We need a motorised eight-port selector valve for our catalogue. Builders of online water analysers, and the firms that service them, will buy about 600 a year. It joins a syringe pump's tube to one of eight sample and reagent tubes and must never join two of the eight, even halfway through a move. The liquid is at up to 2 bar, with dilute acid or alkali and grains up to 0.5 mm, and must touch no metal. A leak has to show outside and stay out of the bearings and drive. I'd like a year between seal changes at one port change a minute, and the tubes should stay connected while the seal is changed.

The next port in sequence should be reached within a second and any port within six. It must hold its port with the power off, find port 1 by itself afterwards, and report each arrival. The analyser has the stepper driver and gives us 24 V, 10 W at most, plus 5 V for sensing. Its plugs have 2.5 mm pitch, six ways for the motor and four for signals, and there's an M3.5 earth stud. All nine tubes use flanged M6 x 1 fittings with 10 mm heads, for flat-bottomed ports 7.8 mm deep. The valve hangs on a fork with four M3 holes, 32 mm apart across and 38 mm up, and the user can only reach screws from the tube end. Keep it within 150 x 90 x 60 mm without fittings and loose leads, and under 1.1 kg.

Aim for 250 euros in parts and labour. We have the usual small instrument workshop: sheet metal, printers, mills, lathes and a bench for wiring. Moulders, foundries, platers, grinders, board houses and stockists of standard parts are all within reach.

---

**1. What the liquid and the clock ask for**

Three cases size the valve: 2 bar trying to part the seal, seal friction resisting the motor, and a stalled motor loading everything between them. One port in under a second means 45° in that time. Turning only one way removes backlash from the stopping position, but the longest move is then seven ports, which must fit in six seconds.

**2. One sliding face instead of eight valves**

Eight small chemical-resistant solenoid valves would spend most of the 250 euros, at perhaps 30 euros each, and need a manifold too. A tapered plug is cheap, but it sinks as it wears, which shifts its passages out of line. I choose a flat rotor turning on a drilled disc, with springs that follow the wear.

The fixed disc is lapped alumina, 21.9 mm across and 3.5 thick. It has a middle hole and eight more on a 12 mm circle, all 1.5 mm. The rotor is PTFE with 25 percent carbon, 17.9 mm across, with one radial groove 1.5 wide and 0.8 deep, so 0.5 mm grains pass. Halfway between ports the groove's centreline is 6 × sin 22.5° = 2.3 mm from each hole's centre. Less two half-widths of 0.75, that leaves 0.8 mm of closed face on both sides.

**3. Pressing the face shut**

Even if 2 bar reached the whole rotor face it would push with 0.2 × 252 mm² = 50 N. Four disc springs in series, each pressed in by 0.4 mm, give about 220 N, or roughly 1 MPa on the face. Four in series make the force tolerant: an estimated tenth of change for 0.3 mm of stack error. A 1 mm shim trims it.

The force passes through a thrust bearing, shaft, crowned rocker plate, rotor, alumina and liner into the port head. Four M2.5 screws return it to the housing at 55 N each. The gearbox sees none of it. The rocker plate lets the rotor lie flat when the parts are not quite square.

**4. Keeping liquid off metal and leaks off bearings**

A PPSU liner carries the passages from the alumina to eight flats, where the tube flanges seal. Nine FKM O-rings, squeezed 20 percent, join liner and alumina. For the fittings, the steel head supplies only the eight outer threads. The common port is tapped in the liner itself, so its fitting cannot lift the liner against the springs.

A spring-energised lip seal runs on the shaft's 20 mm rim. Between it and the alumina, four 1.5 mm holes show a leak and a 3 mm drain near the bottom lets it out before it can stand as high as the shaft.

**5. Torque: 0.3 N·m needed, 0.6 available**

- Needed: 220 N × 0.15 friction × 6 mm mean radius = 0.20 N·m. With the lip seal and bearings I allow 0.3.
- Given: 20 mN·m × 50 × 0.65 efficiency = 0.65 N·m, rated at 0.6. The peak is 0.8.
- Time: a 7.5° motor through 50:1 moves the valve 0.15° a step. One port is 300 steps, or 0.75 s at 400 steps/s.
- Power: 24 V × 0.4 A = 9.6 W.

A direct 42 mm stepper gives some 0.4 N·m standing and less running, too thin a margin over 0.3. A planetary gearbox would work, but the price aim favours a permanent-magnet stepper and spur gearbox bought as one unit. Its motor sits 11 mm off the output axis, which the width allows.

The shaft runs in a 686 and a 6802 ball bearing, with centres 18.7 mm apart. At 0.8 N·m its 6 mm end, reduced to 5.5 by a flat, sees about 25 MPa. Three pins at 5 mm radius drive the rotor. At 0.3 N·m each carries 20 N, over 2 × 2.2 mm of PTFE: 4.5 MPa. If the rotor jams, 0.8 N·m raises this to 12 MPa, which the PTFE should bear only briefly, so the drive must be cut. The pins may not share evenly, so how far their holes creep, in a jam and over a year's half million starts, has to be tested.

**6. An open frame between gearbox and valve**

Putting the rotor straight on the gearbox shaft would save length, but a small bronze bush would then take the thrust and any misalignment. An Oldham coupling takes up to 0.5 mm of offset and passes no thrust. Four hexagonal posts, 41 mm long on a 44 mm circle, leave the coupling open to a hex key. A tubular spacer would need windows for the same work.

**7. Knowing the port**

Counting steps alone misses a slip, and a bought absolute encoder strains the price. A slotted disc on the valve side of the coupling runs through two light gates: eight rim notches report ports and one inner window reports port 1. The disc turns 5° each way in its screw slots, so it can be timed to real flow. Straight on 5 V the gates' LEDs would burn out, so 270 Ω holds each to (5 − 1.2) / 270 = 14 mA. A notch's edge takes some 0.05 s to cross the beam, slow enough to be counted twice, so each gate's output, pulled up by 47 kΩ, passes through a Schmitt buffer that switches once. The board draws about 28 mA, or 0.14 W. The analyser cuts the drive if an expected edge fails to come.

**8. Hanging it on the fork**

A 1.5 mm end plate carries the fork's hole pattern. Its inner face lies on the fork, so the mounting screws face the user. Four 5 mm holes pass the head screws. The valve body therefore comes off backwards for a seal change, while head and tubes stay on the fork.

**9. How 600 a year are made**

- Housing, head, shaft, collar, hubs, coupling disc, liner, rotor and rocker plate: turned from bar, then milled or drilled. The bearing bores need H7 fits, so a casting would still need this machining and would add tooling.
- Posts: sawn hexagon bar with turned ends.
- Motor plate, end plate and slotted disc: laser-cut stainless sheet. The motor plate has one bend, for a flange that carries harness and earth.
- Tube guide: printed in PA12, so its clip needs no mould.
- Number band and caution label: cut polyester film.
- Sensor board: FR4 from a board house, with its resistors, capacitor and buffer soldered on.
- Bought: gear motor, bearings, springs, seals, lapped alumina, pins, screws, plugs.

**10. Leads and tubes**

Six motor leads and four sensor leads share one PVC sleeve, clipped to the motor plate's flange. They end in the six-way and four-way plugs. A green and yellow lead earths the plate. As drawn, no lead touches a turning part. A ribbed guide leads the tubes over the end plate's top edge.

**11. Assembly and service**

1. Build the spindle: pins, front bearing, thrust bearing, springs, rear bearing. Slide it into the housing on its shim, then add rocker plate and rotor.
2. Fit pins, liner, O-rings, alumina, retaining ring and lip seal in the head. Enter it in its pilot and draw it down evenly.
3. Lock the collar on its flat, add disc and board, and time the disc by flow at port 1.
4. Lock the valve's hub against a setting fork. Fit the posts and motor plate.
5. Lock the other hub on the gear motor, set the coupling disc between, and screw the motor on.
6. Add labels, end plate, guide and harness.

For a seal change, pull off the tube guide, which covers the top head screw, undo the four head screws and draw the body back. This opens the holes in the alumina while the tubes are still connected, and acid or alkali at up to 2 bar could spray out. The service instructions therefore begin with the analyser switched off and every tube shut off upstream and relieved of pressure. Please don't release the valve until you know that your customers' analysers can do it; until then the seal change is a need missed. It has to be worked out which tubes they can already shut, where the others take shut-off valves, and where the relieved liquid goes. The model doesn't yet have any shut-off valves or means of relieving the tubes.

**12. Check against the brief**

| Target | Verdict |
|---|---|
| Never two ports joined | Met: 0.8 mm closed each side at mid-move |
| 2 bar | Met by force, 220 N against 50 N; leak rate to be tested |
| Acid and alkali | To be tested: PPSU and FKM in the real reagents |
| No metal touched | Met: the passages run only through PPSU, FKM, alumina and PTFE |
| 0.5 mm grains | They pass singly: smallest opening 0.8 mm; bridging by several and scoring of the rotor to be tested |
| Leak shows, bearings guarded | Holes and lip seal provided, but the shaft under the seal should first change to 316; to be tested |
| A year between seals | To be tested: about 2.5 km of sliding if the ports are taken in sequence, more if not |
| Seal change with tubes on | Missed for now: the body comes off with the tubes on, but how they are first shut off and relieved isn't settled; the analyser must also leave room behind the fork to draw the body back |
| Next port 1 s, any port 6 s | Met: 0.75 s and 5.25 s |
| Holds without power | Held by seal friction, no brake; to be tested |
| Finds port 1, reports arrival | Disc, two light gates and their resistors and buffer provided; to be tested |
| 24 V, 10 W; 5 V sensing | 9.6 W with nominal coils, plus 0.14 W for sensing; coils more than 4 percent low in resistance would exceed 10 W, so the motor's order must rule them out |
| Plugs, earth, fittings, fork | Met in size: six and four ways at 2.5 mm, M3.5 ring, M6 ports 7.8 deep, holes 32 x 38 mm apart; the fork's outline must still be asked for, as it has to clear the 36 mm head and its fittings |
| 150 x 90 x 60 mm | Met: about 135 x 79 x 50 |
| 1.1 kg | Met on an estimate of 0.97 kg; to be weighed |
| 600 a year | Not yet shown: beyond drilling jigs and setting forks, the only special tooling is the ceramics works' press tool for the alumina disc, but machine and bench hours for some 12 valves a week have to be worked out |
| 250 euros | Not costed; the bought gear motor, bar and sheet serve it, but suppliers' prices and labour must be added up before release |

Trade-offs I accept:

- One-way turning makes a step back cost seven steps forward.
- Each disc must be timed by hand.
- Two post screws lie under the gearbox, so the motor comes off first.
- The motor screws have only three pitches of thread in the plate and take 0.4 N·m at most.

One point I don't accept yet: the shaft's rim is 303 and stands 1.3 mm into the leak space, where 316 would last longer. If leaked acid pits it, the lip seal no longer guards the bearings. The shaft should change to 316, and that be tried in the real reagents.

design.py (build123d, millimetres) builds the pieces and their assembly, and ends with product, the parts list, where each made piece names the folder of its shop programs. Its other words: bodies: what moves as one, the first standing still; joins: how the copies of a body hold; joints: a tree, each at 0 in the pose drawn; couples: gears, screws, belts and cables; cables: drawn only; order: each copy with the way it comes from, and how far; show: about six seconds of the product at work; stands: false if it is held, hung or bolted down; mounted: what a wall, door or bench holds; part_of: the larger machine; in_place: wound, tied or threaded where it sits; yearly: how many are made in a year; spec: the ratings, loads, sizes and flows of such a product; drives: what moves each axis; tolerances: datums, sizes and fits that matter, by piece. Part 1 of 2:

FILE: design.py
"""Motorised eight-port selector valve for a water analyser.

x runs along the valve from the motor plate's inner face to the head. Round pieces are built about their own z;
their angles count from the far side (+y) over the top.
"""
import math
from bisect import bisect

from build123d import *


# ---- Fits and threads
SLIP = 0.03  # play of a pilot or a sliding seat, off the shaft
TIGHT = 0.005  # interference of a bearing seat, k5
LEAD_IN = 0.3
PITCH = {2: 0.4, 2.5: 0.45, 3: 0.5, 6: 1}
CLEAR = {2: 2.4, 2.5: 2.9, 3: 3.4, 4: 4.5}
POINT, JIG_POINT = 140, 118  # carbide drills, and those of the drill press
PIN_D, PIN_SLIP_D, PIN_DRILL_D = 2, 2.1, 1.9  # ISO 2338 pins, the hole that slips over them, the drill before the reamer

# ---- Frame
SHEET = 1.5
POSTS, POST_PCD, POST_AF, POST_L, POST_TURN = 4, 44, 5.5, 41, 12
POST_STUD_L, POST_RELIEF_D, POST_RELIEF_L, POST_TAP_L, POST_MOUTH_D = 6, 2.2, 1.5, 5, 2.5
PLATE_H, PLATE_NEAR, PLATE_FAR, PLATE_CORNER = 45, 22.5, 44, 2
FLANGE_L, FLANGE_CORNER, BEND_R = 12.5, 3, 1.5
PLATE_PILOT_D, SINK_D = 15.2, 4.4  # for the gearhead's pilot, wide enough to pass its coupling hub, and ISO 15065 for ISO 7046 M2 heads
FLANGE_HOLE_X, CLIP_HOLE_Z, EARTH_HOLE_Z = 7.5, -3, -13
END_W, END_H, END_CORNER = 40, 46, 2
END_HOLE_D, END_HOLE_PITCH = 3.5, (32, 38)  # M3, driven from the outer side: the inner face lies on a fork in the analyser, so every screw faces the user

# ---- Housing
HOUSING_X = POST_L
HOUSING_D, HOUSING_L, STEP_D, STEP_L, HOUSING_EDGE = 50, 21, 43, 7, 0.5
AXIS_Z = HOUSING_D / 2
REAR_BEARING, FRONT_BEARING = (6, 8.2, 13, 5), (15, 17.9, 24, 5)  # 686 and 6802: bore, inner ring, outside, width
SPRING_FLOOR, RECESS_L = 5.5, 3.5  # the head's pilot is 1.1 in its seat before the springs begin to press
RELIEF_D, RELIEF_FROM, RELIEF_TO, RAMP_L = 25, 7.5, 19.5, 0.5  # keeps the bore 0.5 clear of the thrust bearing
BOARD_FLAT = 22  # from the axis to the flat that carries the sensor board
HOUSING_TAP_L, BOARD_TAP_L, HEAD_TAP_L = 7, 5.5, 5

# ---- Port head
HEAD_X = HOUSING_X + HOUSING_L + STEP_L - RECESS_L
HEAD_D, HEAD_L = 36, 26
PORTS, PORT_FIRST, PORT_X, PORT_D, PORT_SINK_D = 8, 22.5, 80, 6, 6.8  # M6 x 1 flat-bottom ports for flanged tube fittings
PORT_L, FITTING_D = 7.8, 10  # depth of all nine ports, and the fittings' heads
PORT_STEP = 360 / PORTS
WEEPS, WEEP_D, WEEP_X, MARK_L, MARK_ANGLE = 4, 1.5, 71.1, 0.3, 180  # leak holes, and the spot between ports 8 and 1
DRAIN_D, DRAIN_ANGLE = 3, 285  # beside the lowest head screw: a leak stands 0.1 deep, 0.9 under the shaft
NOSE_HOLE_D, HEAD_BORE_D, HEAD_BORE_L, LINER_SEAT_D, LINER_SEAT_L = 12, 22, 22, 21.5, 10.5
HEAD_SCREWS, HEAD_PCD, HEAD_SCREW_L, COUNTERBORE_D, COUNTERBORE_L = 4, 29.5, 25, 4.8, 5
END_TAP_L = 5.5
DOWEL_ANGLE, DOWEL_L, DOWEL_IN = 67.5, 6, 3.5  # clocks the head on the housing
END_X = HEAD_X + HEAD_L

# ---- Wetted parts
PASSAGE_D, PASSAGE_PCD = 1.5, 12
LINER_PRESS, LINER_L, LINER_FLAT_L = 0.05, 11.5, 7.5  # pressed in, so that no fitting shifts it against another
LINER_D, LINER_AF = LINER_SEAT_D + LINER_PRESS, HEAD_D - 2 * PORT_L
NOSE_D, NOSE_L = 11.8, 8.5  # the common port is tapped in the liner, so its fitting cannot lift the liner against the springs
UNDERCUT_D, UNDERCUT_L = 6.2, 3  # the common port's thread runs out into this, so a fitting reaches the floor
ORING_BORE, ORING_CORD, GLAND_D, GLAND_L = 1.5, 1, 3.8, 0.8  # squeezed 20 % by 65 N in all, so the stator lands on the liner
STATOR_D, STATOR_T, STATOR_HOLE_L = 21.9, 3.5, 2.7
STATOR_PIN_PCD, STATOR_PIN_L, STATOR_PIN_IN = 17, 16, 1.9  # the pins stand on a step in the head; the longest (16.5) stays 0.3 off the ceramic
RETAINER_GROOVE, RETAINER_T, RETAINER_W, RETAINER_GAP = (22.6, 0.6), 0.5, 1.4, 0.2  # with the head off the stator lifts 0.3, and stays on its pins and O-rings
ROTOR_D, ROTOR_T, GROOVE_DEPTH, ROTOR_GRADE = 17.9, 4, 0.8, "PTFE with 25 percent carbon"
ROCKER_D, ROCKER_T, ROCKER_CROWN, ROCKER_HOLE_D = 17.8, 2, 60, 2.3  # a wedge of 0.1 across the face costs 100 N mm, of the 480 that would open it
DRIVE_PIN_R, DRIVE_PIN_ANGLES, DRIVE_PIN_L, DRIVE_PIN_IN, ROTOR_HOLE_L = 5, (60, 180, 285), 8, 3.8, 2.7  # uneven, so rocker and rotor fit one way
SEAL_D, SEAL_L, SEAL_PRESS = 25, 3, 0.2  # wider than the housing's bore, whose rim backs the lip seal's heel
LINER_X = HEAD_X + HEAD_BORE_L - LINER_L
STATOR_X = LINER_X - STATOR_T
RETAINER_X = STATOR_X - RETAINER_GAP - RETAINER_GROOVE[1]
ROTOR_X = STATOR_X - ROTOR_T
ROCKER_X = ROTOR_X - ROCKER_T
ROTOR_ANGLE = PORT_FIRST + PORT_STEP  # the groove stands on port 6
HOME_TURN = 3 * PORT_STEP  # from there to port 1

# ---- Spindle
SHIM = (17, 24, 1)  # DIN 988
SPRINGS, SPRING_OD, SPRING_ID, SPRING_T = 4, 20, 10.2, 0.5
SPRING_FREE, SPRING_FITTED = 1.15, 0.75  # 0.4 of travel each gives 220 N, or 1 MPa on the rotor's face; 0.3 off in the stack changes it by a tenth
THRUST_BORE, THRUST_OD, THRUST_H, THRUST_CLEAR_D, THRUST_BALL, THRUST_BALLS = 10, 24, 9, 11, 4.762, 10  # 51100
SPRING_X = HOUSING_X + SPRING_FLOOR + SHIM[2]
THRUST_X = SPRING_X + SPRINGS * SPRING_FITTED
REAR_BEARING_X, FRONT_BEARING_X = HOUSING_X + 0.3, THRUST_X + THRUST_H + 0.5
SHAFT_X, SHAFT_D, FLAT_DEPTH, FLAT_L = 19.7, 6, 0.5, 7
COLLAR_FLAT_L = 4
SHOULDER_D, SHOULDER_L, SHOULDER_EDGE, CARRIER_D, CUP_D, CUP_L = 17.5, 0.5, 0.1, 20, 18, 3.3

# ---- Oldham coupling
COUPLING_X, COUPLING_D, COUPLING_L = 9, 14, 17.5
HUB_L, TONGUE_L, TONGUE_W, COUPLING_GAP = 3.5, 3.5, 8, 0.25
TONGUE_PLAY, SET_SCREW_L, SLIDER_BORE = 0.05, 4, 7  # the bore clears both shafts, so their ends cannot clamp the disc
SLIDER_L = COUPLING_L - 2 * (HUB_L + COUPLING_GAP)

# ---- Encoder
DISC_X, DISC_D, DISC_T = 32, 36, 0.5
COLLAR_D, COLLAR_L, COLLAR_SCREW_ANGLE, DISC_ANGLE = 15, 7, 40, 90
COLLAR_NOSE_D = 8  # stops on the rear bearing's inner ring
DISC_SCREWS, DISC_HOLE_D = ((5.2, 0), (5.6, 200)), 2.2  # radius and angle: uneven, so the disc fits one way
DISC_TRIM = 5  # the disc turns this far each way in its screw slots, to be timed to the ports
COLLAR_X = DISC_X + DISC_T
COLLAR_SCREW_X = COLLAR_X + COLLAR_L / 2
DISC_BORE, NOTCH_W, NOTCH_ROOT, WINDOW_R = 6.2, 1.5, 15.3, (12.4, 14.5)
GATE_X, GATE_L, GATE_W, GATE_H, GATE_SLOT = 33, 13.1, 6.1, 10.5, 5  # ITR9608
GATE_DEPTH, GATE_BEAM, GATE_LEADS = 7.5, 8.3, (10, 2.54)
HOME_GATE_Z, PORT_GATE_Z = -1.5, -8.5
BOARD_X, BOARD_L, BOARD_W, BOARD_T, BOARD_CORNER = 26, 35, 25, 1.6, 1
BOARD_HOLES, BOARD_HOLE_D = ((46, -6), (56, -6)), 3.2  # x, z
SOCKET_AT, SOCKET_SIZE, SOCKET_PITCH = (52, 7.5), (12, 7.7, 5.5), 2  # JST PH, 4 ways
LED_RESISTOR_AT, OUTPUT_RESISTOR_AT, CAPACITOR_AT, BUFFER_AT = ((29, 4), (32, 4)), ((35, 4), (38, 4)), (37.5, 8.5), (33, 8.5)  # x, z
CHIP_SIZE, RESISTOR_H, CAPACITOR_H = (2, 1.25), 0.5, 0.8  # 0805

# ---- Gear motor
MOTOR_Y, MOTOR_D, MOTOR_L, GEAR_CASE_L = 11, 42, 20, 16.2
MOTOR_X = -SHEET - GEAR_CASE_L - MOTOR_L
SEAM_W, STAKE_W, STAKE_L, STAKE_ANGLE, STAKE_D, STAKE_PITCH = 0.2, 10, 1.8, 135, 3, 6
DENTS, DENT_ANGLE, DENT_Z, DENT_SIZE = 2, 100, 3.8, (0.4, 8, 0.8)
GEAR_PILOT_D = PLATE_PILOT_D - 0.2
RIM_D, RIM_L, GEAR_FLANGE_T, GEAR_SCREW_PITCH, BOSS_D, BOSS_L = 43, 1.6, 1.2, 35, 10, 6
CAN_T, CLAWS, CLAW_BORE, MAGNET_D, MAGNET_L, MOTOR_SHAFT_D = 0.8, 12, 22.6, 22, 15, 3  # 48 steps a turn
MOTOR_BUSH, OUTLET_SIZE = (6, 2.2), (3, 9, 5)
STAGES = ((0.4, 12, 36, 2), (0.5, 12, 32, 2), (0.5, 12, 30, 2.5), (0.5, 12, 30, 4))  # module, pinion, wheel, width: 50 to 1
SHIFT, BACKLASH, GEAR_GAP, GEAR_PIN_D, SLEEVE_HUB_D = 0.3, 0.06, 0.3, 2, 3.4
THIRD_GEAR_ANGLE, SECOND_GEAR_ANGLE, OUTPUT_PIVOT_D, OUTPUT_BUSH_D = 55, -10, 3, 8
RATIO = math.prod(wheel / pinion for _, pinion, wheel, _ in STAGES)
STEP_ANGLE, STEP_RATE = 7.5, 400

# ---- Films and tube guide
FILM_T, BAND_W, BAND_WRAP = 0.1, 6.3, 358
LABEL_W, LABEL_FROM, LABEL_WRAP, LABEL_CORNER = 19.5, 129, 130, 1.5
GUIDE_RIBS, GUIDE_PITCH, GUIDE_RIB_W, GUIDE_RIB_H, GUIDE_T, GUIDE_REACH, GUIDE_TOE = 8, 2, 1.2, 0.6, 1, 9, 2
GUIDE_Y, GUIDE_ARM = -2, 8.6
GUIDE_JAW, JAW_FLARE, JAW_FLARE_L, JAW_TIP = 4.6, 0.9, 1.3, 0.8  # the flare finds the plate's edge while the barb pushes the guide aside
GUIDE_PLAY, CATCH_D, CATCH_L, CATCH_LAND, CATCH_H = 0.05, 4.6, 2.4, 0.7, 0.8  # the barb that snaps into the end plate's top access hole
CATCH_AT = (END_H - HEAD_PCD - CATCH_D) / 2

# ---- Harness; points are x, y and the height over the valve's axis
WIRE_D, EARTH_D, SLEEVE_WALL, PLUG_PITCH = 1.3, 2, 0.5, 2.5
CLIP_D, CLIP_W, CLIP_T, CLIP_REACH, CLIP_HOLE_D = 6, 10, 1.2, 11, 4.4  # it squeezes the sleeve onto the leads
CLIP_Y, CLIP_Z = PLATE_FAR + SHEET + CLIP_T + CLIP_D / 2, CLIP_HOLE_Z + CLIP_REACH
SLEEVE = [  # x, y, height, diameter
    (1, CLIP_Y, CLIP_Z, CLIP_D), (7, CLIP_Y, CLIP_Z, CLIP_D), (14, CLIP_Y, CLIP_Z, CLIP_D), (25, 49, 9, 8), (37, 47, 11, 8), (50, 43, 15, 8), (63, 39, 17, 8),
    (75, 34, 18, 8), (84, 30, 19, 7.5), (89, 24, 22, 7), (87, 18, 27, 7), (80, 14, 30, 7.5), (70, 11, 31, 8), (59, 10, 31, 9), (53, 10, 31, 9),
    (46, 10, 31, 6.5), (39, 10, 31, 9.5), (32, 10, 31, 10.5), (24, 10, 31, 11)]
PINCH, SLEEVE_RINGS = SLEEVE[15], 70
FAN = (0, 0.67, 0.74)  # the way in which the leads lie side by side
MOTOR_PLUG_AT, MOTOR_PLUG_SIZE = (3, 11, 33), (18, 16.5, 6)
SENSOR_PLUG_AT, SENSOR_PLUG_WAY, SENSOR_PLUG_SIZE = (77, 22, 50), (17, 4, 5), (20, 11.5, 8)
PLUG_PANEL_AT, PLUG_PANEL = 11.5, (10, 0.3, 2.4)  # sunk in each side
MARKER_D, MARKER_L = 3.4, 16
TIE_W, TIE_T, TIE_HEAD, TAG_SIZE = 2.5, 1, (5, 4.7, 3.6), (13, 5)
RING_HOLE, RING_D, RING_T, RING_NECK, BARREL_D, BARREL_L, BOOT_D, BOOT_L = 3.7, 5.7, 0.75, 5, 3.3, 4.8, 5.2, 9
CRIMP_AT, CRIMP_R, CRIMP_DEPTH = 2.5, 2.5, 0.6
EARTH_RING_AT, EARTH_RING_WAY = (63, -30, -6), (7, 4, 11)

LOW, HIGH = (Align.CENTER, Align.CENTER, Align.MIN), (Align.CENTER, Align.CENTER, Align.MAX)


# ---- Features that many pieces share
def polar(radius, angle):
    return radius * math.cos(math.radians(angle)), radius * math.sin(math.radians(angle))


def circle_of(pcd, count, first=0):
    return [polar(pcd / 2, first + k * 360 / count) for k in range(count)]


def section(*points):
    """Half of a round piece, as (diameter, z), ready to revolve."""
    with BuildSketch(Plane.XZ) as half:
        Polygon(*[(d / 2, z) for d, z in points], align=None)
    return half.sketch


def face_at(points, z, up=1):
    """Places on a face square to z, which looks up or down."""
    return Locations(*[Plane((x, y, z), z_dir=(0, 0, up)).location for x, y in points])


def around(radius, angles, z):
    """Places on a round face, each looking outward."""
    return Locations(*[Plane((*polar(radius, a), z), z_dir=(*polar(1, a), 0)).location for a in angles])


def bore(d, depth):
    Cylinder(d / 2, depth, align=HIGH, mode=Mode.SUBTRACT)


def point_length(d, angle=POINT):
    return d / 2 / math.tan(math.radians(angle / 2))


def drilled(d, depth, angle=POINT):
    bore(d, depth)
    with Locations((0, 0, -depth)):
        Cone(0, d / 2, point_length(d, angle), align=HIGH, mode=Mode.SUBTRACT)


def countersunk(d):
    Cone(0, d / 2, d / 2, align=HIGH, mode=Mode.SUBTRACT)


def core_depth(d, depth):
    return depth + 2 * PITCH[d]


def tapped(d, depth):
    drilled(d - PITCH[d], core_depth(d, depth))
    bore(d, depth)


def reamed(depth):
    drilled(PIN_DRILL_D, depth + 0.8)
    bore(PIN_D, depth)


def tube(outside, inside, length):
    with BuildPart() as ring:
        Cylinder(outside / 2, length, align=LOW)
        Cylinder(inside / 2, length, align=LOW, mode=Mode.SUBTRACT)
    return ring.part


POST_AT = circle_of(POST_PCD, POSTS, 45)
HEAD_SCREW_AT = circle_of(HEAD_PCD, HEAD_SCREWS)
END_SCREW_AT = circle_of(HEAD_PCD, HEAD_SCREWS, 45)
DOWEL_AT = polar(HEAD_PCD / 2, DOWEL_ANGLE)
PORT_ANGLES = [PORT_FIRST + k * PORT_STEP for k in range(PORTS)]
WEEP_ANGLES = [45 + k * 360 / WEEPS for k in range(WEEPS)]
PASSAGE_AT = circle_of(PASSAGE_PCD, PORTS, PORT_FIRST)
SEAL_HOLE_AT = [(0, 0), *PASSAGE_AT]
STATOR_PIN_AT = circle_of(STATOR_PIN_PCD, 2)
DRIVE_PIN_AT = [polar(DRIVE_PIN_R, a) for a in DRIVE_PIN_ANGLES]
DISC_SCREW_AT = [polar(r, a) for r, a in DISC_SCREWS]
GEAR_SCREW_AT = [(MOTOR_Y + i * GEAR_SCREW_PITCH / 2, j * GEAR_SCREW_PITCH / 2) for i in (-1, 1) for j in (-1, 1)]
END_HOLE_AT = [(i * END_HOLE_PITCH[0] / 2, j * END_HOLE_PITCH[1] / 2) for i in (-1, 1) for j in (-1, 1)]

# ---- Valve
HOUSING_END = HOUSING_L + STEP_L
RECESS_FLOOR = HOUSING_END - RECESS_L
HOUSING_OUTSIDE = [
    (HOUSING_D - 2 * HOUSING_EDGE, 0), (HOUSING_D, HOUSING_EDGE), (HOUSING_D, HOUSING_L - HOUSING_EDGE), (HOUSING_D - 2 * HOUSING_EDGE, HOUSING_L),
    (STEP_D, HOUSING_L), (STEP_D, HOUSING_END - LEAD_IN), (STEP_D - 2 * LEAD_IN, HOUSING_END)]
FRONT_SEAT_D, REAR_SEAT_D = FRONT_BEARING[2], REAR_BEARING[2]
HOUSING_INSIDE = [  # the rear bore is smaller than the disc collar, which stops the spindle there after 1.5 when the head is off
    (HEAD_D + 2 * LEAD_IN, HOUSING_END), (HEAD_D, HOUSING_END - LEAD_IN), (HEAD_D, RECESS_FLOOR),
    (FRONT_SEAT_D + LEAD_IN, RECESS_FLOOR), (FRONT_SEAT_D, RECESS_FLOOR - RAMP_L), (FRONT_SEAT_D, SPRING_FLOOR),
    (REAR_SEAT_D + 2 * LEAD_IN, SPRING_FLOOR), (REAR_SEAT_D, SPRING_FLOOR - LEAD_IN), (REAR_SEAT_D, 0)]
HOUSING_RELIEF = [(FRONT_SEAT_D, RELIEF_FROM - RAMP_L), (RELIEF_D, RELIEF_FROM), (RELIEF_D, RELIEF_TO), (FRONT_SEAT_D, RELIEF_TO)]


def make_housing():
    with BuildPart() as housing:
        revolve(section(*HOUSING_OUTSIDE, *HOUSING_INSIDE), Axis.Z)
        revolve(section(*HOUSING_RELIEF), Axis.Z, mode=Mode.SUBTRACT)
        with Locations((BOARD_FLAT, 0, 0)):  # seat of the sensor board
            Box(HOUSING_D, HOUSING_D, HOUSING_L, align=(Align.MIN, Align.CENTER, Align.MIN), mode=Mode.SUBTRACT)
        with Locations(*[Plane((BOARD_FLAT, z, x - HOUSING_X), z_dir=(1, 0, 0)).location for x, z in BOARD_HOLES]):
            tapped(3, BOARD_TAP_L)
        with face_at(POST_AT, 0, -1):
            tapped(3, HOUSING_TAP_L)
        with face_at(HEAD_SCREW_AT, RECESS_FLOOR):
            tapped(2.5, HEAD_TAP_L)
        with face_at([DOWEL_AT], RECESS_FLOOR):
            reamed(DOWEL_IN)
    return housing.part


HEAD_OD = HEAD_D - SLIP
HEAD_OUTSIDE = [(HEAD_OD - 2 * LEAD_IN, 0), (HEAD_OD, LEAD_IN), (HEAD_OD, HEAD_L)]
LINER_SEAT_Z, RETAINER_Z = HEAD_BORE_L - LINER_SEAT_L, RETAINER_X - HEAD_X
HEAD_INSIDE = [
    (LINER_SEAT_D, HEAD_BORE_L), (LINER_SEAT_D, LINER_SEAT_Z), (HEAD_BORE_D, LINER_SEAT_Z - RAMP_L),
    (HEAD_BORE_D, SEAL_L + LEAD_IN), (HEAD_BORE_D + 2 * LEAD_IN, SEAL_L), (SEAL_D, SEAL_L), (SEAL_D, LEAD_IN), (SEAL_D + 2 * LEAD_IN, 0)]
DOWEL_HOLE_L = DOWEL_L - DOWEL_IN + 0.5
STATOR_PIN_SEAT = STATOR_PIN_L - STATOR_PIN_IN - LINER_L


def make_port_head():
    with BuildPart() as head:
        revolve(section(*HEAD_OUTSIDE, (NOSE_HOLE_D, HEAD_L), (NOSE_HOLE_D, HEAD_BORE_L), *HEAD_INSIDE), Axis.Z)
        with face_at([(0, 0)], RETAINER_Z, -1):
            bore(*RETAINER_GROOVE)
        with around(HEAD_OD / 2, PORT_ANGLES, PORT_X - HEAD_X):
            bore(PORT_D, HEAD_D / 4)
            countersunk(PORT_SINK_D)
        with around(HEAD_OD / 2, WEEP_ANGLES, WEEP_X - HEAD_X):
            bore(WEEP_D, HEAD_D / 4)
        with around(HEAD_OD / 2, [DRAIN_ANGLE], WEEP_X - HEAD_X):
            bore(DRAIN_D, HEAD_D / 4)
        with around(HEAD_OD / 2, [MARK_ANGLE], WEEP_X - HEAD_X):
            drilled(WEEP_D, MARK_L, JIG_POINT)
        with face_at(HEAD_SCREW_AT, HEAD_L):
            CounterBoreHole(CLEAR[2.5] / 2, COUNTERBORE_D / 2, COUNTERBORE_L, HEAD_L)
        with face_at(END_SCREW_AT, HEAD_L):
            tapped(3, END_TAP_L)
        with face_at(STATOR_PIN_AT, HEAD_BORE_L, -1):
            bore(PIN_DRILL_D, HEAD_L - HEAD_BORE_L)
            bore(PIN_D, STATOR_PIN_SEAT)
        with face_at([DOWEL_AT], 0, -1):
            drilled(PIN_SLIP_D, DOWEL_HOLE_L)
    return head.part


LINER_END, LINER_PORT_Z = LINER_L + NOSE_L, PORT_X - LINER_X
LINER_OUTSIDE = [(LINER_D, 0), (LINER_D, LINER_L - 2 * RAMP_L), (LINER_D - 2 * RAMP_L, LINER_L), (NOSE_D, LINER_L), (NOSE_D, LINER_END - LEAD_IN), (NOSE_D - 2 * LEAD_IN, LINER_END)]
LINER_AXIAL_L = LINER_PORT_Z + PASSAGE_D / 2 + 0.2
LINER_RADIAL_L = (LINER_AF - PASSAGE_PCD) / 2 + 0.1


def make_port_liner():
    """Carries the passages from the stator to the common port and to the flats on which the tube flanges seal."""
    with BuildPart() as liner:
        revolve(section((0, 0), *LINER_OUTSIDE, (0, LINER_END)), Axis.Z)
        with BuildSketch():
            Circle(LINER_D)
            RegularPolygon(LINER_AF / 2, PORTS, major_radius=False, rotation=PORT_FIRST - PORT_STEP / 2, mode=Mode.SUBTRACT)
        extrude(amount=LINER_FLAT_L, mode=Mode.SUBTRACT)
        with face_at(PASSAGE_AT, 0, -1):
            drilled(PASSAGE_D, LINER_AXIAL_L)
        with around(LINER_AF / 2, PORT_ANGLES, LINER_PORT_Z):
            drilled(PASSAGE_D, LINER_RADIAL_L, JIG_POINT)
        with face_at([(0, 0)], LINER_END):  # common port, to the syringe
            bore(PASSAGE_D, LINER_END)
            bore(PORT_D, PORT_L)
            countersunk(PORT_SINK_D)
        with face_at([(0, 0)], LINER_END - PORT_L, -1):
            bore(UNDERCUT_D, UNDERCUT_L)
        with face_at(SEAL_HOLE_AT, 0, -1):
            bore(GLAND_D, GLAND_L)
        with face_at(STATOR_PIN_AT, LINER_L):
            bore(PIN_SLIP_D, LINER_L)
    return liner.part


def make_stator_face():
    """Alumina, lapped flat within 1 micron on z = 0."""
    with BuildPart() as stator:
        Cylinder(STATOR_D / 2, STATOR_T, align=LOW)
        chamfer(stator.edges().filter_by(GeomType.CIRCLE), LEAD_IN)
        with face_at(SEAL_HOLE_AT, STATOR_T):
            bore(PASSAGE_D, STATOR_T)
        with face_at(STATOR_PIN_AT, STATOR_T):
            bore(PIN_SLIP_D, STATOR_HOLE_L)
    return stator.part


def make_rotor_seal():
    """Its one groove joins the middle passage to an outer one; the face is skimmed and lapped after grooving."""
    with BuildPart() as rotor:
        Cylinder(ROTOR_D / 2, ROTOR_T, align=LOW)
        chamfer(rotor.edges().filter_by(GeomType.CIRCLE), LEAD_IN)
        with BuildSketch(Plane.XY.offset(ROTOR_T)):
            with Locations((PASSAGE_PCD / 4, 0)):
                SlotCenterToCenter(PASSAGE_PCD / 2, PASSAGE_D)
        extrude(amount=-GROOVE_DEPTH, mode=Mode.SUBTRACT)
        with face_at(DRIVE_PIN_AT, 0, -1):
            bore(PIN_SLIP_D, ROTOR_HOLE_L)
    return rotor.part


CROWN_RISE = ROCKER_CROWN - math.sqrt(ROCKER_CROWN ** 2 - (ROCKER_D / 2) ** 2)


def make_rocker_plate():
    """Backs the rotor, and rocks on its crown until the rotor lies flat on the stator."""
    with BuildPart() as rocker:
        with BuildSketch(Plane.XZ):
            with BuildLine():
                RadiusArc((0, 0), (ROCKER_D / 2, CROWN_RISE), -ROCKER_CROWN)
                Polyline((ROCKER_D / 2, CROWN_RISE), (ROCKER_D / 2, ROCKER_T), (0, ROCKER_T), (0, 0))
            make_face()
        revolve(axis=Axis.Z)
        with face_at(DRIVE_PIN_AT, ROCKER_T):
            bore(ROCKER_HOLE_D, ROCKER_T)
    return rocker.part


CUP_FLOOR = ROCKER_X - SHAFT_X
SHAFT_L = CUP_FLOOR + CUP_L
SHAFT_STEPS = [  # diameter, and where it ends
    (SHAFT_D - SLIP, REAR_BEARING_X - SHAFT_X), (REAR_BEARING[0] + TIGHT, REAR_BEARING_X + REAR_BEARING[3] - SHAFT_X),
    (THRUST_BORE - SLIP, THRUST_X + THRUST_H - SHAFT_X), (FRONT_BEARING[0] + TIGHT, FRONT_BEARING_X + FRONT_BEARING[3] - SHAFT_X),
    (SHOULDER_D, FRONT_BEARING_X + FRONT_BEARING[3] + SHOULDER_L - SHAFT_X), (CARRIER_D, SHAFT_L - LEAD_IN)]
SHAFT_EDGES = [SHOULDER_EDGE if d == SHOULDER_D else LEAD_IN for d, _ in SHAFT_STEPS]
SHAFT_OUTSIDE = [point for (d, end), (before, start), edge in zip(SHAFT_STEPS, [(0, 0), *SHAFT_STEPS], SHAFT_EDGES)
                 for point in ((max(d - 2 * edge, before), start), (d, start + edge), (d, end))] + [(CARRIER_D - 2 * LEAD_IN, SHAFT_L)]
SHAFT_CUP = [(CUP_D + LEAD_IN, SHAFT_L), (CUP_D, SHAFT_L - LEAD_IN / 2), (CUP_D, CUP_FLOOR)]
FLAT_R = SHAFT_D / 2 - FLAT_DEPTH
COLLAR_FLAT_Z, COLLAR_FLAT_ANGLE = COLLAR_SCREW_X - SHAFT_X, DISC_ANGLE + COLLAR_SCREW_ANGLE - ROTOR_ANGLE


def make_valve_shaft():
    """Shaft and carrier in one; the rim of its cup centres the rotor and carries the lip seal, and its second flat clocks the disc collar to the rotor's pins."""
    with BuildPart() as shaft:
        revolve(section((0, 0), *SHAFT_OUTSIDE, *SHAFT_CUP, (0, CUP_FLOOR)), Axis.Z)
        with Locations((FLAT_R, 0, 0)):
            Box(SHAFT_D, SHAFT_D, FLAT_L, align=(Align.MIN, Align.CENTER, Align.MIN), mode=Mode.SUBTRACT)
        with Locations(Location((*polar(FLAT_R, COLLAR_FLAT_ANGLE), COLLAR_FLAT_Z), COLLAR_FLAT_ANGLE)):
            Box(SHAFT_D, SHAFT_D, COLLAR_FLAT_L, align=(Align.MIN, Align.CENTER, Align.CENTER), mode=Mode.SUBTRACT)
        with face_at(DRIVE_PIN_AT, CUP_FLOOR):
            reamed(DRIVE_PIN_IN)
    return shaft.part


# ---- Coupling and encoder
HUB_END = HUB_L + TONGUE_L


def make_coupling_hub():
    with BuildPart() as hub:
        revolve(section((SHAFT_D + 2 * LEAD_IN, 0), (COUPLING_D - 2 * LEAD_IN, 0), (COUPLING_D, LEAD_IN), (COUPLING_D, HUB_END), (SHAFT_D, HUB_END), (SHAFT_D, LEAD_IN)), Axis.Z)
        with BuildSketch(Plane.XY.offset(HUB_L)):
            Circle(COUPLING_D)
            Rectangle(2 * COUPLING_D, TONGUE_W - TONGUE_PLAY, mode=Mode.SUBTRACT)
        extrude(amount=TONGUE_L, mode=Mode.SUBTRACT)
        chamfer(hub.edges().filter_by(Axis.X).group_by(Axis.Z)[-1], LEAD_IN)
        with around(COUPLING_D / 2, [0], HUB_END / 2):
            bore(3, COUPLING_D / 2)
    return hub.part


def make_coupling_disc():
    with BuildPart() as slider:
        Cylinder(COUPLING_D / 2, SLIDER_L, align=LOW)
        Box(TONGUE_W, COUPLING_D, TONGUE_L, align=LOW, mode=Mode.SUBTRACT)
        with Locations((0, 0, SLIDER_L)):
            Box(COUPLING_D, TONGUE_W, TONGUE_L, align=HIGH, mode=Mode.SUBTRACT)
        chamfer(slider.edges().filter_by(Axis.Y).group_by(Axis.Z)[0] + slider.edges().filter_by(Axis.X).group_by(Axis.Z)[-1], LEAD_IN)
        Hole(SLIDER_BORE / 2)
    return slider.part


COLLAR_END = REAR_BEARING_X - COLLAR_X
COLLAR_OUTSIDE = [(COLLAR_D - 2 * LEAD_IN, 0), (COLLAR_D, LEAD_IN), (COLLAR_D, COLLAR_L - LEAD_IN), (COLLAR_D - 2 * LEAD_IN, COLLAR_L), (COLLAR_NOSE_D, COLLAR_L), (COLLAR_NOSE_D, COLLAR_END)]


def make_disc_collar():
    with BuildPart() as collar:
        revolve(section(*COLLAR_OUTSIDE, (SHAFT_D + 2 * LEAD_IN, COLLAR_END), (SHAFT_D, COLLAR_END - LEAD_IN), (SHAFT_D, LEAD_IN), (SHAFT_D + 2 * LEAD_IN, 0)), Axis.Z)
        with Locations(*DISC_SCREW_AT):
            Hole(1)
        with around(COLLAR_D / 2, [COLLAR_SCREW_ANGLE], COLLAR_L / 2):
            bore(3, COLLAR_D / 2)
    return collar.part


def gate_angle(z):
    return math.degrees(math.atan2(z, BOARD_FLAT - GATE_BEAM)) - DISC_ANGLE


NOTCH_FIRST = gate_angle(PORT_GATE_Z)  # a notch stands in the port gate whenever the groove is on a port
WINDOW_ANGLE = gate_angle(HOME_GATE_Z) - HOME_TURN  # the window stands in the home gate on port 1


def make_slotted_disc():
    with BuildPart() as disc:
        with BuildSketch():
            Circle(DISC_D / 2)
            Circle(DISC_BORE / 2, mode=Mode.SUBTRACT)
            for radius, angle in DISC_SCREWS:
                SlotArc(Edge.make_circle(radius, start_angle=angle - DISC_TRIM, end_angle=angle + DISC_TRIM), DISC_HOLE_D, mode=Mode.SUBTRACT)
            with PolarLocations(NOTCH_ROOT, PORTS, NOTCH_FIRST):
                Rectangle(DISC_D / 2, NOTCH_W, align=(Align.MIN, Align.CENTER), mode=Mode.SUBTRACT)
            with PolarLocations(WINDOW_R[0], 1, WINDOW_ANGLE):
                Rectangle(WINDOW_R[1] - WINDOW_R[0], NOTCH_W, align=(Align.MIN, Align.CENTER), mode=Mode.SUBTRACT)
        extrude(amount=DISC_T)
    return disc.part


GATE_LEAD_AT = [(GATE_X - BOARD_X + i * GATE_LEADS[0] / 2, -z + j * GATE_LEADS[1] / 2) for z in (HOME_GATE_Z, PORT_GATE_Z) for i in (-1, 1) for j in (-1, 1)]


def make_sensor_board():
    with BuildPart() as board:
        with BuildSketch():
            RectangleRounded(BOARD_L, BOARD_W, BOARD_CORNER, align=(Align.MIN, Align.CENTER))
            with Locations(*[(x - BOARD_X, -z) for x, z in BOARD_HOLES]):
                Circle(BOARD_HOLE_D / 2, mode=Mode.SUBTRACT)
            with Locations(*GATE_LEAD_AT):
                Circle(0.4, mode=Mode.SUBTRACT)
        extrude(amount=BOARD_T)
    return board.part


# ---- Frame
POST_ACROSS = POST_AF / math.cos(math.radians(30))
POST_END, POST_CHAMFER = POST_L + POST_STUD_L, 0.5
POST_BODY = [(POST_AF - 0.1, 0), (POST_AF + 1, POST_CHAMFER), (POST_AF + 1, POST_L - POST_CHAMFER), (POST_AF - 0.1, POST_L)]
POST_STUD = [(POST_RELIEF_D, POST_L), (POST_RELIEF_D, POST_L + POST_RELIEF_L), (3, POST_L + POST_RELIEF_L), (3, POST_END - 0.4), (POST_RELIEF_D, POST_END)]


def make_post():
    with BuildPart() as post:
        with BuildSketch():
            RegularPolygon(POST_ACROSS / 2, 6)
        extrude(amount=POST_L)
        revolve(section((0, 0), *POST_BODY, (0, POST_L)), Axis.Z, mode=Mode.INTERSECT)
        revolve(section((0, POST_L), *POST_STUD, (0, POST_END)), Axis.Z)
        with face_at([(0, 0)], 0, -1):
            tapped(2, POST_TAP_L)
            countersunk(POST_MOUTH_D)
    return post.part


FLANGE_HOLES = ((CLIP_HOLE_Z, CLEAR[4]), (EARTH_HOLE_Z, CLEAR[3]))


def make_motor_plate():
    """z = 0 is its inner face; the flange on the far side carries the harness clip and the earth screw."""
    with BuildPart() as plate:
        with BuildSketch(Plane.XZ) as side:
            Polygon((-PLATE_NEAR, 0), (-PLATE_NEAR, -SHEET), (PLATE_FAR + SHEET, -SHEET), (PLATE_FAR + SHEET, FLANGE_L), (PLATE_FAR, FLANGE_L), (PLATE_FAR, 0), align=None)
            fillet(side.vertices().sort_by_distance((PLATE_FAR + SHEET, -SHEET))[0], BEND_R + SHEET)
            fillet(side.vertices().sort_by_distance((PLATE_FAR, 0))[0], BEND_R)
        extrude(amount=PLATE_H / 2, both=True)
        fillet(plate.edges().filter_by(Axis.Z).group_by(Axis.X)[0], PLATE_CORNER)
        fillet(plate.edges().filter_by(Axis.X).group_by(Axis.Z)[-1], FLANGE_CORNER)
        bore(PLATE_PILOT_D, SHEET)
        with face_at(POST_AT, -SHEET, -1):  # flush, as two of them lie under the gearhead
            bore(CLEAR[2], SHEET)
            countersunk(SINK_D)
        with face_at(GEAR_SCREW_AT, 0):  # three pitches of thread: 0.4 N m at most
            bore(3, SHEET)
        for y, d in FLANGE_HOLES:
            with Locations(Plane((PLATE_FAR + SHEET, y, FLANGE_HOLE_X), z_dir=(1, 0, 0)).location):
                bore(d, SHEET)
    return plate.part


END_PILOT_D, ACCESS_D = NOSE_D + 0.4, 5


def make_end_plate():
    with BuildPart() as plate:
        with BuildSketch():
            RectangleRounded(END_W, END_H, END_CORNER)
            Circle(END_PILOT_D / 2, mode=Mode.SUBTRACT)
            with Locations(*END_HOLE_AT):
                Circle(END_HOLE_D / 2, mode=Mode.SUBTRACT)
            with Locations(*END_SCREW_AT):
                Circle(CLEAR[3] / 2, mode=Mode.SUBTRACT)
            with Locations(*HEAD_SCREW_AT):  # the head screws come out through these, the top one once the tube guide is off, so head and tubes stay put for a rotor change
                Circle(ACCESS_D / 2, mode=Mode.SUBTRACT)
        extrude(amount=SHEET)
    return plate.part


GUIDE_W, GUIDE_GAP = (GUIDE_RIBS - 1) * GUIDE_PITCH + GUIDE_RIB_W, SHEET + 2 * GUIDE_PLAY


def guide_outline(rise):
    """The guide from the side, about the top edge of the end plate; rise lifts its back to the ribs' crest."""
    jaw, arm, sole = GUIDE_GAP / 2, GUIDE_ARM, (HEAD_D - END_H) / 2 + 2 * FILM_T
    back, top, heel = jaw + GUIDE_T, GUIDE_T + rise, GUIDE_TOE - GUIDE_REACH
    knee, tip = JAW_FLARE_L - GUIDE_JAW, -jaw - JAW_FLARE
    with BuildSketch(Plane.XZ) as outline:
        Polygon((-GUIDE_REACH, sole), (heel + 0.4, sole), (-back, 0), (-back, knee), (tip - JAW_TIP, -GUIDE_JAW), (tip, -GUIDE_JAW), (-jaw, knee), (-jaw, 0), (jaw, 0), (jaw, -arm),
                (back, -arm), (back, top), (-back - 0.4 * top, top), (heel - 0.4 * rise, sole + top), (-GUIDE_REACH, sole + top), align=None)
        for corner, radius in (((back, top), 0.8 + rise / 2), ((-back - 0.4 * top, top), 3), ((heel - 0.4 * rise, sole + top), 3), ((heel + 0.4, sole), 4), ((-back, 0), 0.4)):
            fillet(outline.vertices().sort_by_distance(corner)[0], radius)
    return outline.sketch


def make_tube_guide():
    """A ribbed strip that clips on the end plate's edge and leads the port tubes over it."""
    with BuildPart() as guide:
        extrude(guide_outline(0), GUIDE_W / 2, both=True)
        rib = extrude(guide_outline(GUIDE_RIB_H), GUIDE_RIB_W / 2, both=True, mode=Mode.PRIVATE)
        with GridLocations(0, GUIDE_PITCH, 1, GUIDE_RIBS):
            add(rib)
        with BuildPart():  # the barb, round like the hole that it snaps into
            with Locations(Plane((GUIDE_GAP / 2, -GUIDE_Y, -CATCH_AT - CATCH_D / 2), z_dir=(-1, 0, 0)).location):
                Cylinder(CATCH_D / 2, CATCH_H, align=LOW)
            split(bisect_by=Plane((GUIDE_GAP / 2, 0, -CATCH_AT - CATCH_L), z_dir=(CATCH_L - CATCH_LAND, 0, CATCH_H)))
        for angle in (90 - PORT_STEP / 2, 90 + PORT_STEP / 2):  # the toe's corners make room for the two top fittings
            with Locations(Plane((PORT_X - END_X - SHEET / 2, -GUIDE_Y, -END_H / 2), z_dir=(0, *polar(1, angle))).location):
                Cylinder(FITTING_D / 2 + LEAD_IN, END_H, align=LOW, mode=Mode.SUBTRACT)
    return guide.part


def film(d, width, wrap, corner=0):
    with BuildPart() as strip:
        revolve(section((d, 0), (d + 2 * FILM_T, 0), (d + 2 * FILM_T, width), (d, width)), Axis.Z, wrap)
        if corner:
            fillet(strip.edges().filter_by(GeomType.LINE).group_by(SortBy.LENGTH)[0], corner)
    return strip.part


def make_number_band():
    return film(HEAD_OD, BAND_W, BAND_WRAP)


def make_caution_label():
    return film(HOUSING_D, LABEL_W, LABEL_WRAP, LABEL_CORNER)


# ---- Gear motor, bought as one unit
CENTRES = [module * (pinion + wheel) / 2 for module, pinion, wheel, _ in STAGES]
THIRD_AT = Vector(polar(CENTRES[3], THIRD_GEAR_ANGLE))
SECOND_AT = THIRD_AT + Vector(polar(CENTRES[2], SECOND_GEAR_ANGLE))
MOTOR_AT = Vector(MOTOR_Y, 0)


def heading(a, b):
    return math.degrees(math.atan2(b.Y - a.Y, b.X - a.X))


SPAN = (SECOND_AT - MOTOR_AT).length
FIRST_AT = MOTOR_AT + Vector(polar(CENTRES[0], heading(MOTOR_AT, SECOND_AT) - math.degrees(math.acos((SPAN ** 2 + CENTRES[0] ** 2 - CENTRES[1] ** 2) / (2 * SPAN * CENTRES[0])))))
ARBORS = [MOTOR_AT, FIRST_AT, SECOND_AT, THIRD_AT, Vector(0, 0)]
GEAR_X = MOTOR_X + MOTOR_L
GEAR_ROOM = (GEAR_FLANGE_T, GEAR_CASE_L - GEAR_FLANGE_T)
LAYERS = [GEAR_ROOM[0] + 1 + sum(stage[3] + GEAR_GAP for stage in STAGES[:k]) for k in range(len(STAGES))]
STACK_L = MOTOR_L / 2 - CAN_T


def teeth(module, count, shift, turn, z):
    """An involute wheel of 20 degrees with one tooth at the angle turn."""
    pitch, pressure = module * count / 2, math.radians(20)
    base, tip, root = pitch * math.cos(pressure), pitch + module * (1 + shift), pitch - module * (1.25 - shift)
    thick = (math.pi / 2 + 2 * shift * math.tan(pressure) - BACKLASH / module) / count + math.tan(pressure) - pressure
    radii = [root + (tip - root) * k / 4 for k in range(5)]
    halves = [math.degrees(thick - math.tan(roll) + roll) for roll in (math.acos(min(base / r, 1)) for r in radii)]
    edges = []
    for k in range(count):
        at = turn + k * 360 / count
        rise, fall = ([polar(r, at + side * half) for r, half in zip(radii, halves)] for side in (-1, 1))
        edges += [Edge.make_spline(rise), Edge.make_line(rise[-1], fall[-1]), Edge.make_spline(fall[::-1]), Edge.make_line(fall[0], polar(root, at + 360 / count - halves[0]))]
    return Face(Wire(edges)).moved(Pos(0, 0, z))


def pinion_of(stage, lift=0):
    module, count, _, width = STAGES[stage]
    extrude(teeth(module, count, SHIFT, heading(*ARBORS[stage:stage + 2]), lift + LAYERS[stage] - GEAR_GAP), width + GEAR_GAP, dir=(0, 0, 1))


def wheel_of(stage):
    module, _, count, width = STAGES[stage]
    extrude(teeth(module, count, -SHIFT, heading(*ARBORS[stage:stage + 2]) + 180 + 180 / count, LAYERS[stage]), width, dir=(0, 0, 1))


def make_compound_gear(stage):
    with BuildPart() as gear:
        with Locations((0, 0, GEAR_ROOM[0] + 0.1)):
            Cylinder(SLEEVE_HUB_D / 2, GEAR_ROOM[1] - GEAR_ROOM[0] - 0.2, align=LOW)
        wheel_of(stage)
        pinion_of(stage + 1)
        Hole((GEAR_PIN_D + SLIP) / 2)
    return gear.part


OUTPUT_L = COUPLING_X + HUB_END - 0.2 - GEAR_X
OUTPUT_ANGLE = ROTOR_ANGLE + 90


def make_output_shaft():
    with BuildPart() as shaft:
        pivot, journal, collar = OUTPUT_PIVOT_D - SLIP, SHAFT_D - SLIP, GEAR_ROOM[1] - 0.1
        revolve(section((0, 0.1), (pivot, 0.1), (pivot, GEAR_ROOM[0] + 0.1), (pivot + 1, GEAR_ROOM[0] + 0.1), (pivot + 1, LAYERS[3]), (OUTPUT_BUSH_D, LAYERS[3]), (OUTPUT_BUSH_D, collar),
                        (journal, collar), (journal, OUTPUT_L - LEAD_IN), (journal - 2 * LEAD_IN, OUTPUT_L), (0, OUTPUT_L)), Axis.Z)
        wheel_of(3)
        with Locations(Location((*polar(FLAT_R, OUTPUT_ANGLE), OUTPUT_L), OUTPUT_ANGLE)):
            Box(SHAFT_D, SHAFT_D, FLAT_L + 2, align=(Align.MIN, Align.CENTER, Align.MAX), mode=Mode.SUBTRACT)
    return shaft.part


def make_gear_case():
    """About the output's axis, with z = 0 on the motor's face."""
    with BuildPart() as case:
        back, front, inside = *GEAR_ROOM, MOTOR_D - 2 * CAN_T
        with Locations(MOTOR_AT):
            add(revolve(section((MOTOR_BUSH[0] + 1, 0), (MOTOR_D, 0), (MOTOR_D, back - SEAM_W), (inside + 0.6, back - SEAM_W), (inside + 0.6, back), (RIM_D - 0.6, back), (RIM_D, back + 0.3),
                                (RIM_D, back + RIM_L - 0.6), (MOTOR_D - 0.2, back + RIM_L + 0.4), (MOTOR_D - 0.2, front), (inside - 0.6, front), (inside - 0.6, back), (MOTOR_BUSH[0] + 1, back)),
                        Axis.Z, mode=Mode.PRIVATE))
        with BuildSketch(Plane.XY.offset(front)):
            with Locations(MOTOR_AT):
                RectangleRounded(MOTOR_D, MOTOR_D, (MOTOR_D - GEAR_SCREW_PITCH) / 2)
            with Locations(*GEAR_SCREW_AT):
                Circle(CLEAR[3] / 2, mode=Mode.SUBTRACT)
        extrude(amount=GEAR_FLANGE_T)
        with Locations((0, 0, GEAR_CASE_L)):
            for d, length in ((GEAR_PILOT_D, SHEET), (BOSS_D, BOSS_L)):
                Cylinder(d / 2, length, align=LOW)
                chamfer(case.edges().group_by(Axis.Z)[-1], LEAD_IN)
        with Locations(MOTOR_AT + Vector(0, 0, DENT_Z)):  # dents that hold the back plate
            with PolarLocations(MOTOR_D / 2 - DENT_SIZE[0], DENTS, DENT_ANGLE):
                Box(*DENT_SIZE, align=(Align.MIN, Align.CENTER, Align.CENTER), mode=Mode.SUBTRACT)
        with face_at([(0, 0)], GEAR_CASE_L + BOSS_L):
            bore(OUTPUT_BUSH_D, BOSS_L + GEAR_FLANGE_T)
        with face_at([(0, 0)], back):
            bore(OUTPUT_PIVOT_D, back)
        with Locations(*[at + Vector(0, 0, back) for at in ARBORS[1:4]]):
            Cylinder(GEAR_PIN_D / 2, front - back, align=LOW)
    return case.part


def make_motor_can():
    with BuildPart() as can:
        inside, middle = MOTOR_D - 2 * CAN_T, MOTOR_L / 2
        revolve(section((MOTOR_BUSH[0], -0.8), (MOTOR_BUSH[0] + 3, -0.8), (MOTOR_BUSH[0] + 4, 0), (MOTOR_D, 0), (MOTOR_D, middle - SEAM_W / 2), (MOTOR_D - 0.6, middle),
                        (MOTOR_D, middle + SEAM_W / 2), (MOTOR_D, MOTOR_L), (MOTOR_BUSH[0], MOTOR_L), (MOTOR_BUSH[0], MOTOR_L - CAN_T), (inside, MOTOR_L - CAN_T), (inside, CAN_T),
                        (MOTOR_BUSH[0], CAN_T)), Axis.Z)
        rims = can.edges().filter_by(GeomType.CIRCLE).filter_by(lambda edge: abs(edge.radius - MOTOR_D / 2) < 0.01).sort_by(Axis.Z)
        fillet(rims[0], 1.2)
        fillet(rims[-1], 0.6)
        with BuildSketch(Plane.YZ.shift_origin((0, 0, middle))) as notch:  # its edge is staked at two spots onto the middle poles' tab
            Rectangle(STAKE_W, STAKE_L, align=(Align.CENTER, Align.MIN))
            with Locations((0, CAN_T + 0.1 + STAKE_D / 2)):
                with GridLocations(STAKE_PITCH, 0, 2, 1):
                    Circle(STAKE_D / 2, mode=Mode.SUBTRACT)
        window = extrude(notch.sketch, 2, both=True, mode=Mode.PRIVATE)
        with PolarLocations(MOTOR_D / 2, 2, STAKE_ANGLE):
            add(window, mode=Mode.SUBTRACT)
    return can.part


def claws(turn=0, flip=0):
    with BuildSketch(Plane.YZ.offset(CLAW_BORE / 2)) as claw:
        Polygon((-1.8, 0), (1.8, 0), (0.5, STACK_L - 1.4), (-0.5, STACK_L - 1.4), align=None)
    tooth = extrude(claw.sketch, CAN_T, dir=(1, 0, 0), mode=Mode.PRIVATE)
    with PolarLocations(0, CLAWS, turn):
        add(tooth, rotation=(flip, 0, 0))


def make_pole_plate():
    with BuildPart() as plate:
        add(tube(MOTOR_D - 2 * CAN_T, CLAW_BORE + CAN_T, CAN_T))
        claws()
    return plate.part


def make_middle_poles():
    """Two pole plates back to back, one step apart, with tabs that show in the can's notches."""
    with BuildPart() as pair:
        with BuildSketch():
            Rectangle(2 * MOTOR_D, STAKE_W - 2 * SEAM_W, rotation=STAKE_ANGLE)
            Circle(MOTOR_D / 2, mode=Mode.INTERSECT)
        extrude(amount=CAN_T)
        Cylinder(MOTOR_D / 2 - CAN_T, 2 * CAN_T)
        Hole((CLAW_BORE + CAN_T) / 2)
        claws(STEP_ANGLE)
        claws(-2 * STEP_ANGLE, 180)
    return pair.part


def make_motor_coil():
    return tube(MOTOR_D - 4 * CAN_T, CLAW_BORE + 3 * CAN_T, STACK_L - 2 * CAN_T)


def make_motor_rotor():
    with BuildPart() as rotor:
        shaft, low, high = MOTOR_SHAFT_D - SLIP, (MOTOR_L - MAGNET_L) / 2, (MOTOR_L + MAGNET_L) / 2
        first, last, end = MOTOR_BUSH[1] - CAN_T + 0.1, MOTOR_L + CAN_T - MOTOR_BUSH[1] - 0.1, MOTOR_L + LAYERS[0]
        revolve(section((0, -0.6), (shaft, -0.6), (shaft, first), (MOTOR_BUSH[0], first), (MOTOR_BUSH[0], low), (MAGNET_D, low), (MAGNET_D, high), (MOTOR_BUSH[0], high),
                        (MOTOR_BUSH[0], last), (shaft, last), (shaft, end), (0, end)), Axis.Z)
        pinion_of(0, MOTOR_L)
    return rotor.part

def make_lead_outlet():
    with BuildPart() as outlet:
        with Locations((MOTOR_D / 2 + OUTLET_SIZE[0], 0, 0)):
            Box(2 * OUTLET_SIZE[0], *OUTLET_SIZE[1:], align=(Align.MAX, Align.CENTER, Align.CENTER))
        fillet(outlet.edges().filter_by(Axis.X), 0.6)
        Cylinder(MOTOR_D / 2, MOTOR_L, mode=Mode.SUBTRACT)
    return outlet.part


# ---- Standard parts
def shank(d, length):
    return (0, -length), (0.75 * d, -length), (d, -length + 0.12 * d), (d, 0)


def cross_recess(d, top):
    with Locations((0, 0, top)):
        for turn in (0, 90):
            Box(d, 0.22 * d, 0.4 * d, rotation=(0, 0, turn), align=HIGH, mode=Mode.SUBTRACT)


def hex_socket(across, top, depth):
    with BuildSketch(Plane.XY.offset(top)) as socket:
        RegularPolygon(across / 2, 6, major_radius=False)
    extrude(socket.sketch, -depth, mode=Mode.SUBTRACT)


def make_pan_screw(d, length):
    head, high = {2: (4, 1.6), 3: (5.6, 2.4), 4: (8, 3.1)}[d]
    with BuildPart() as screw:
        revolve(section(*shank(d, length), (head, 0), (head, high), (0, high)), Axis.Z)
        fillet(screw.edges().group_by(Axis.Z)[-1], 0.5 * high)
        cross_recess(d, high)
    return screw.part


def make_countersunk_screw(d, length):
    with BuildPart() as screw:
        revolve(section(*shank(d, length)[:3], (d, -0.6 * d), (1.9 * d, -0.15 * d), (1.9 * d, 0), (0, 0)), Axis.Z)
        cross_recess(d, 0)
    return screw.part


def make_cap_screw(d, length):
    with BuildPart() as screw:
        revolve(section(*shank(d, length), (1.8 * d, 0), (1.8 * d, 0.9 * d), (1.6 * d, d), (0, d)), Axis.Z)
        hex_socket(0.8 * d, d, 0.55 * d)
    return screw.part


def make_set_screw(d, length):
    with BuildPart() as screw:
        revolve(section(*shank(d, length), (0, 0)), Axis.Z)
        hex_socket(d / 2, 0, d / 2)
    return screw.part


def make_nut(d, across, high, insert=0):
    with BuildPart() as nut:
        with BuildSketch():
            RegularPolygon(across / 2, 6, major_radius=False)
        extrude(amount=high)
        revolve(section((d, 0), (across, 0), (across + 1.3 * high, high / 2), (across, high), (d, high)), Axis.Z, mode=Mode.INTERSECT)
        if insert:
            revolve(section((d, high), (across - 0.4, high), (across - 0.4, high + insert - 0.5), (across - 1.4, high + insert), (d, high + insert)), Axis.Z)
    return nut.part


def make_pin(length):
    with BuildPart() as pin:
        Cylinder(PIN_D / 2, length, align=LOW)
        chamfer(pin.edges().filter_by(GeomType.CIRCLE), 0.2)
    return pin.part


LOCK_WASHER = (5.6, 3.1, 1)  # DIN 7980 M3
TOOTH_WASHER = (6, 3.2, 0.4)  # DIN 6797 A M3
WASHER = (9, 4.3, 0.8)  # ISO 7089 M4


def make_spring_washer():
    with BuildPart() as washer:
        add(tube(*LOCK_WASHER))
        with Locations(Location((LOCK_WASHER[0] / 2, 0, LOCK_WASHER[2] / 2), (30, 0, 0))):
            Box(LOCK_WASHER[0] / 2, 0.2, 4 * LOCK_WASHER[2], mode=Mode.SUBTRACT)
    return washer.part


def make_toothed_washer():
    with BuildPart() as washer:
        add(tube(*TOOTH_WASHER))
        with PolarLocations(TOOTH_WASHER[0] / 2, 6):
            Box(1.4, 1, 4 * TOOTH_WASHER[2], mode=Mode.SUBTRACT)
    return washer.part


def make_inner_ring(size):
    with BuildPart() as ring:
        add(tube(size[1], size[0], size[3]))
        chamfer(ring.edges().filter_by(GeomType.CIRCLE).group_by(SortBy.RADIUS)[0], LEAD_IN)
    return ring.part


def make_outer_ring(size):
    """With the balls and shields that it holds."""
    _, inner, outside, width = size
    with BuildPart() as ring:
        land = outside - (inner - size[0])
        revolve(section((land, 0), (outside - 0.4, 0), (outside, 0.2), (outside, width - 0.2), (outside - 0.4, width), (land, width),
                        (land, width - 0.3), (inner + 0.1, width - 0.3), (inner + 0.1, 0.3), (land, 0.3)), Axis.Z)
    return ring.part


THRUST_TRACK = (THRUST_BORE + THRUST_OD) / 4


def make_thrust_washer(inside, outside, groove):
    with BuildPart() as washer:
        add(tube(outside, inside, (THRUST_H - 0.55 * THRUST_BALL) / 2))
        chamfer(washer.edges().filter_by(GeomType.CIRCLE).group_by(Axis.Z)[0], LEAD_IN)
        with Locations((0, 0, THRUST_H / 2)):
            Torus(THRUST_TRACK, groove, mode=Mode.SUBTRACT)
    return washer.part


def make_thrust_race():
    """The housing washer with the caged balls on it."""
    with BuildPart() as race:
        add(make_thrust_washer(THRUST_CLEAR_D, THRUST_OD, THRUST_BALL / 2 - 0.1))
        with Locations((0, 0, THRUST_H / 2 - 0.8)):
            add(tube(2 * THRUST_TRACK + THRUST_BALL + 1, 2 * THRUST_TRACK - THRUST_BALL - 1, 1.6))
        with Locations((0, 0, THRUST_H / 2)):
            with PolarLocations(THRUST_TRACK, THRUST_BALLS, 10):
                Sphere(THRUST_BALL / 2, rotation=(0, 0, 40))
    return race.part


def make_shim():
    with BuildPart() as shim:
        add(tube(SHIM[1] - 0.1, SHIM[0], SHIM[2]))
        chamfer(shim.edges().filter_by(GeomType.CIRCLE).group_by(SortBy.RADIUS)[-1], 0.2)
    return shim.part


def make_disc_spring():
    """Drawn as fitted."""
    with BuildPart() as spring:
        revolve(section((SPRING_OD, 0), (SPRING_OD, SPRING_T), (SPRING_ID, SPRING_FITTED), (SPRING_ID, SPRING_FITTED - SPRING_T)), Axis.Z)
    return spring.part


def make_o_ring():
    """Drawn free."""
    with BuildPart() as ring:
        Torus((ORING_BORE + ORING_CORD) / 2, ORING_CORD / 2)
    return ring.part


def make_retaining_ring():
    return tube(RETAINER_GROOVE[0], RETAINER_GROOVE[0] - 2 * RETAINER_W, RETAINER_T)


def make_isolation_seal():
    """Drawn free: rim and lip press on their seats. Its heel is at z = 0; lip and spring groove face the leak."""
    with BuildPart() as seal:
        rim, lip, heel = SEAL_D + SEAL_PRESS, CARRIER_D - 2 * SEAL_PRESS, CARRIER_D + 2 * SEAL_PRESS
        revolve(section((rim, 0), (rim, SEAL_L - 0.4), (SEAL_D - SEAL_PRESS, SEAL_L), (heel, SEAL_L), (lip, SEAL_L - 0.6), (heel, SEAL_L / 2), (heel, 0)), Axis.Z)
        with Locations((0, 0, SEAL_L - 0.6)):
            Torus((SEAL_D + CARRIER_D) / 4, 0.7, mode=Mode.SUBTRACT)
    return seal.part
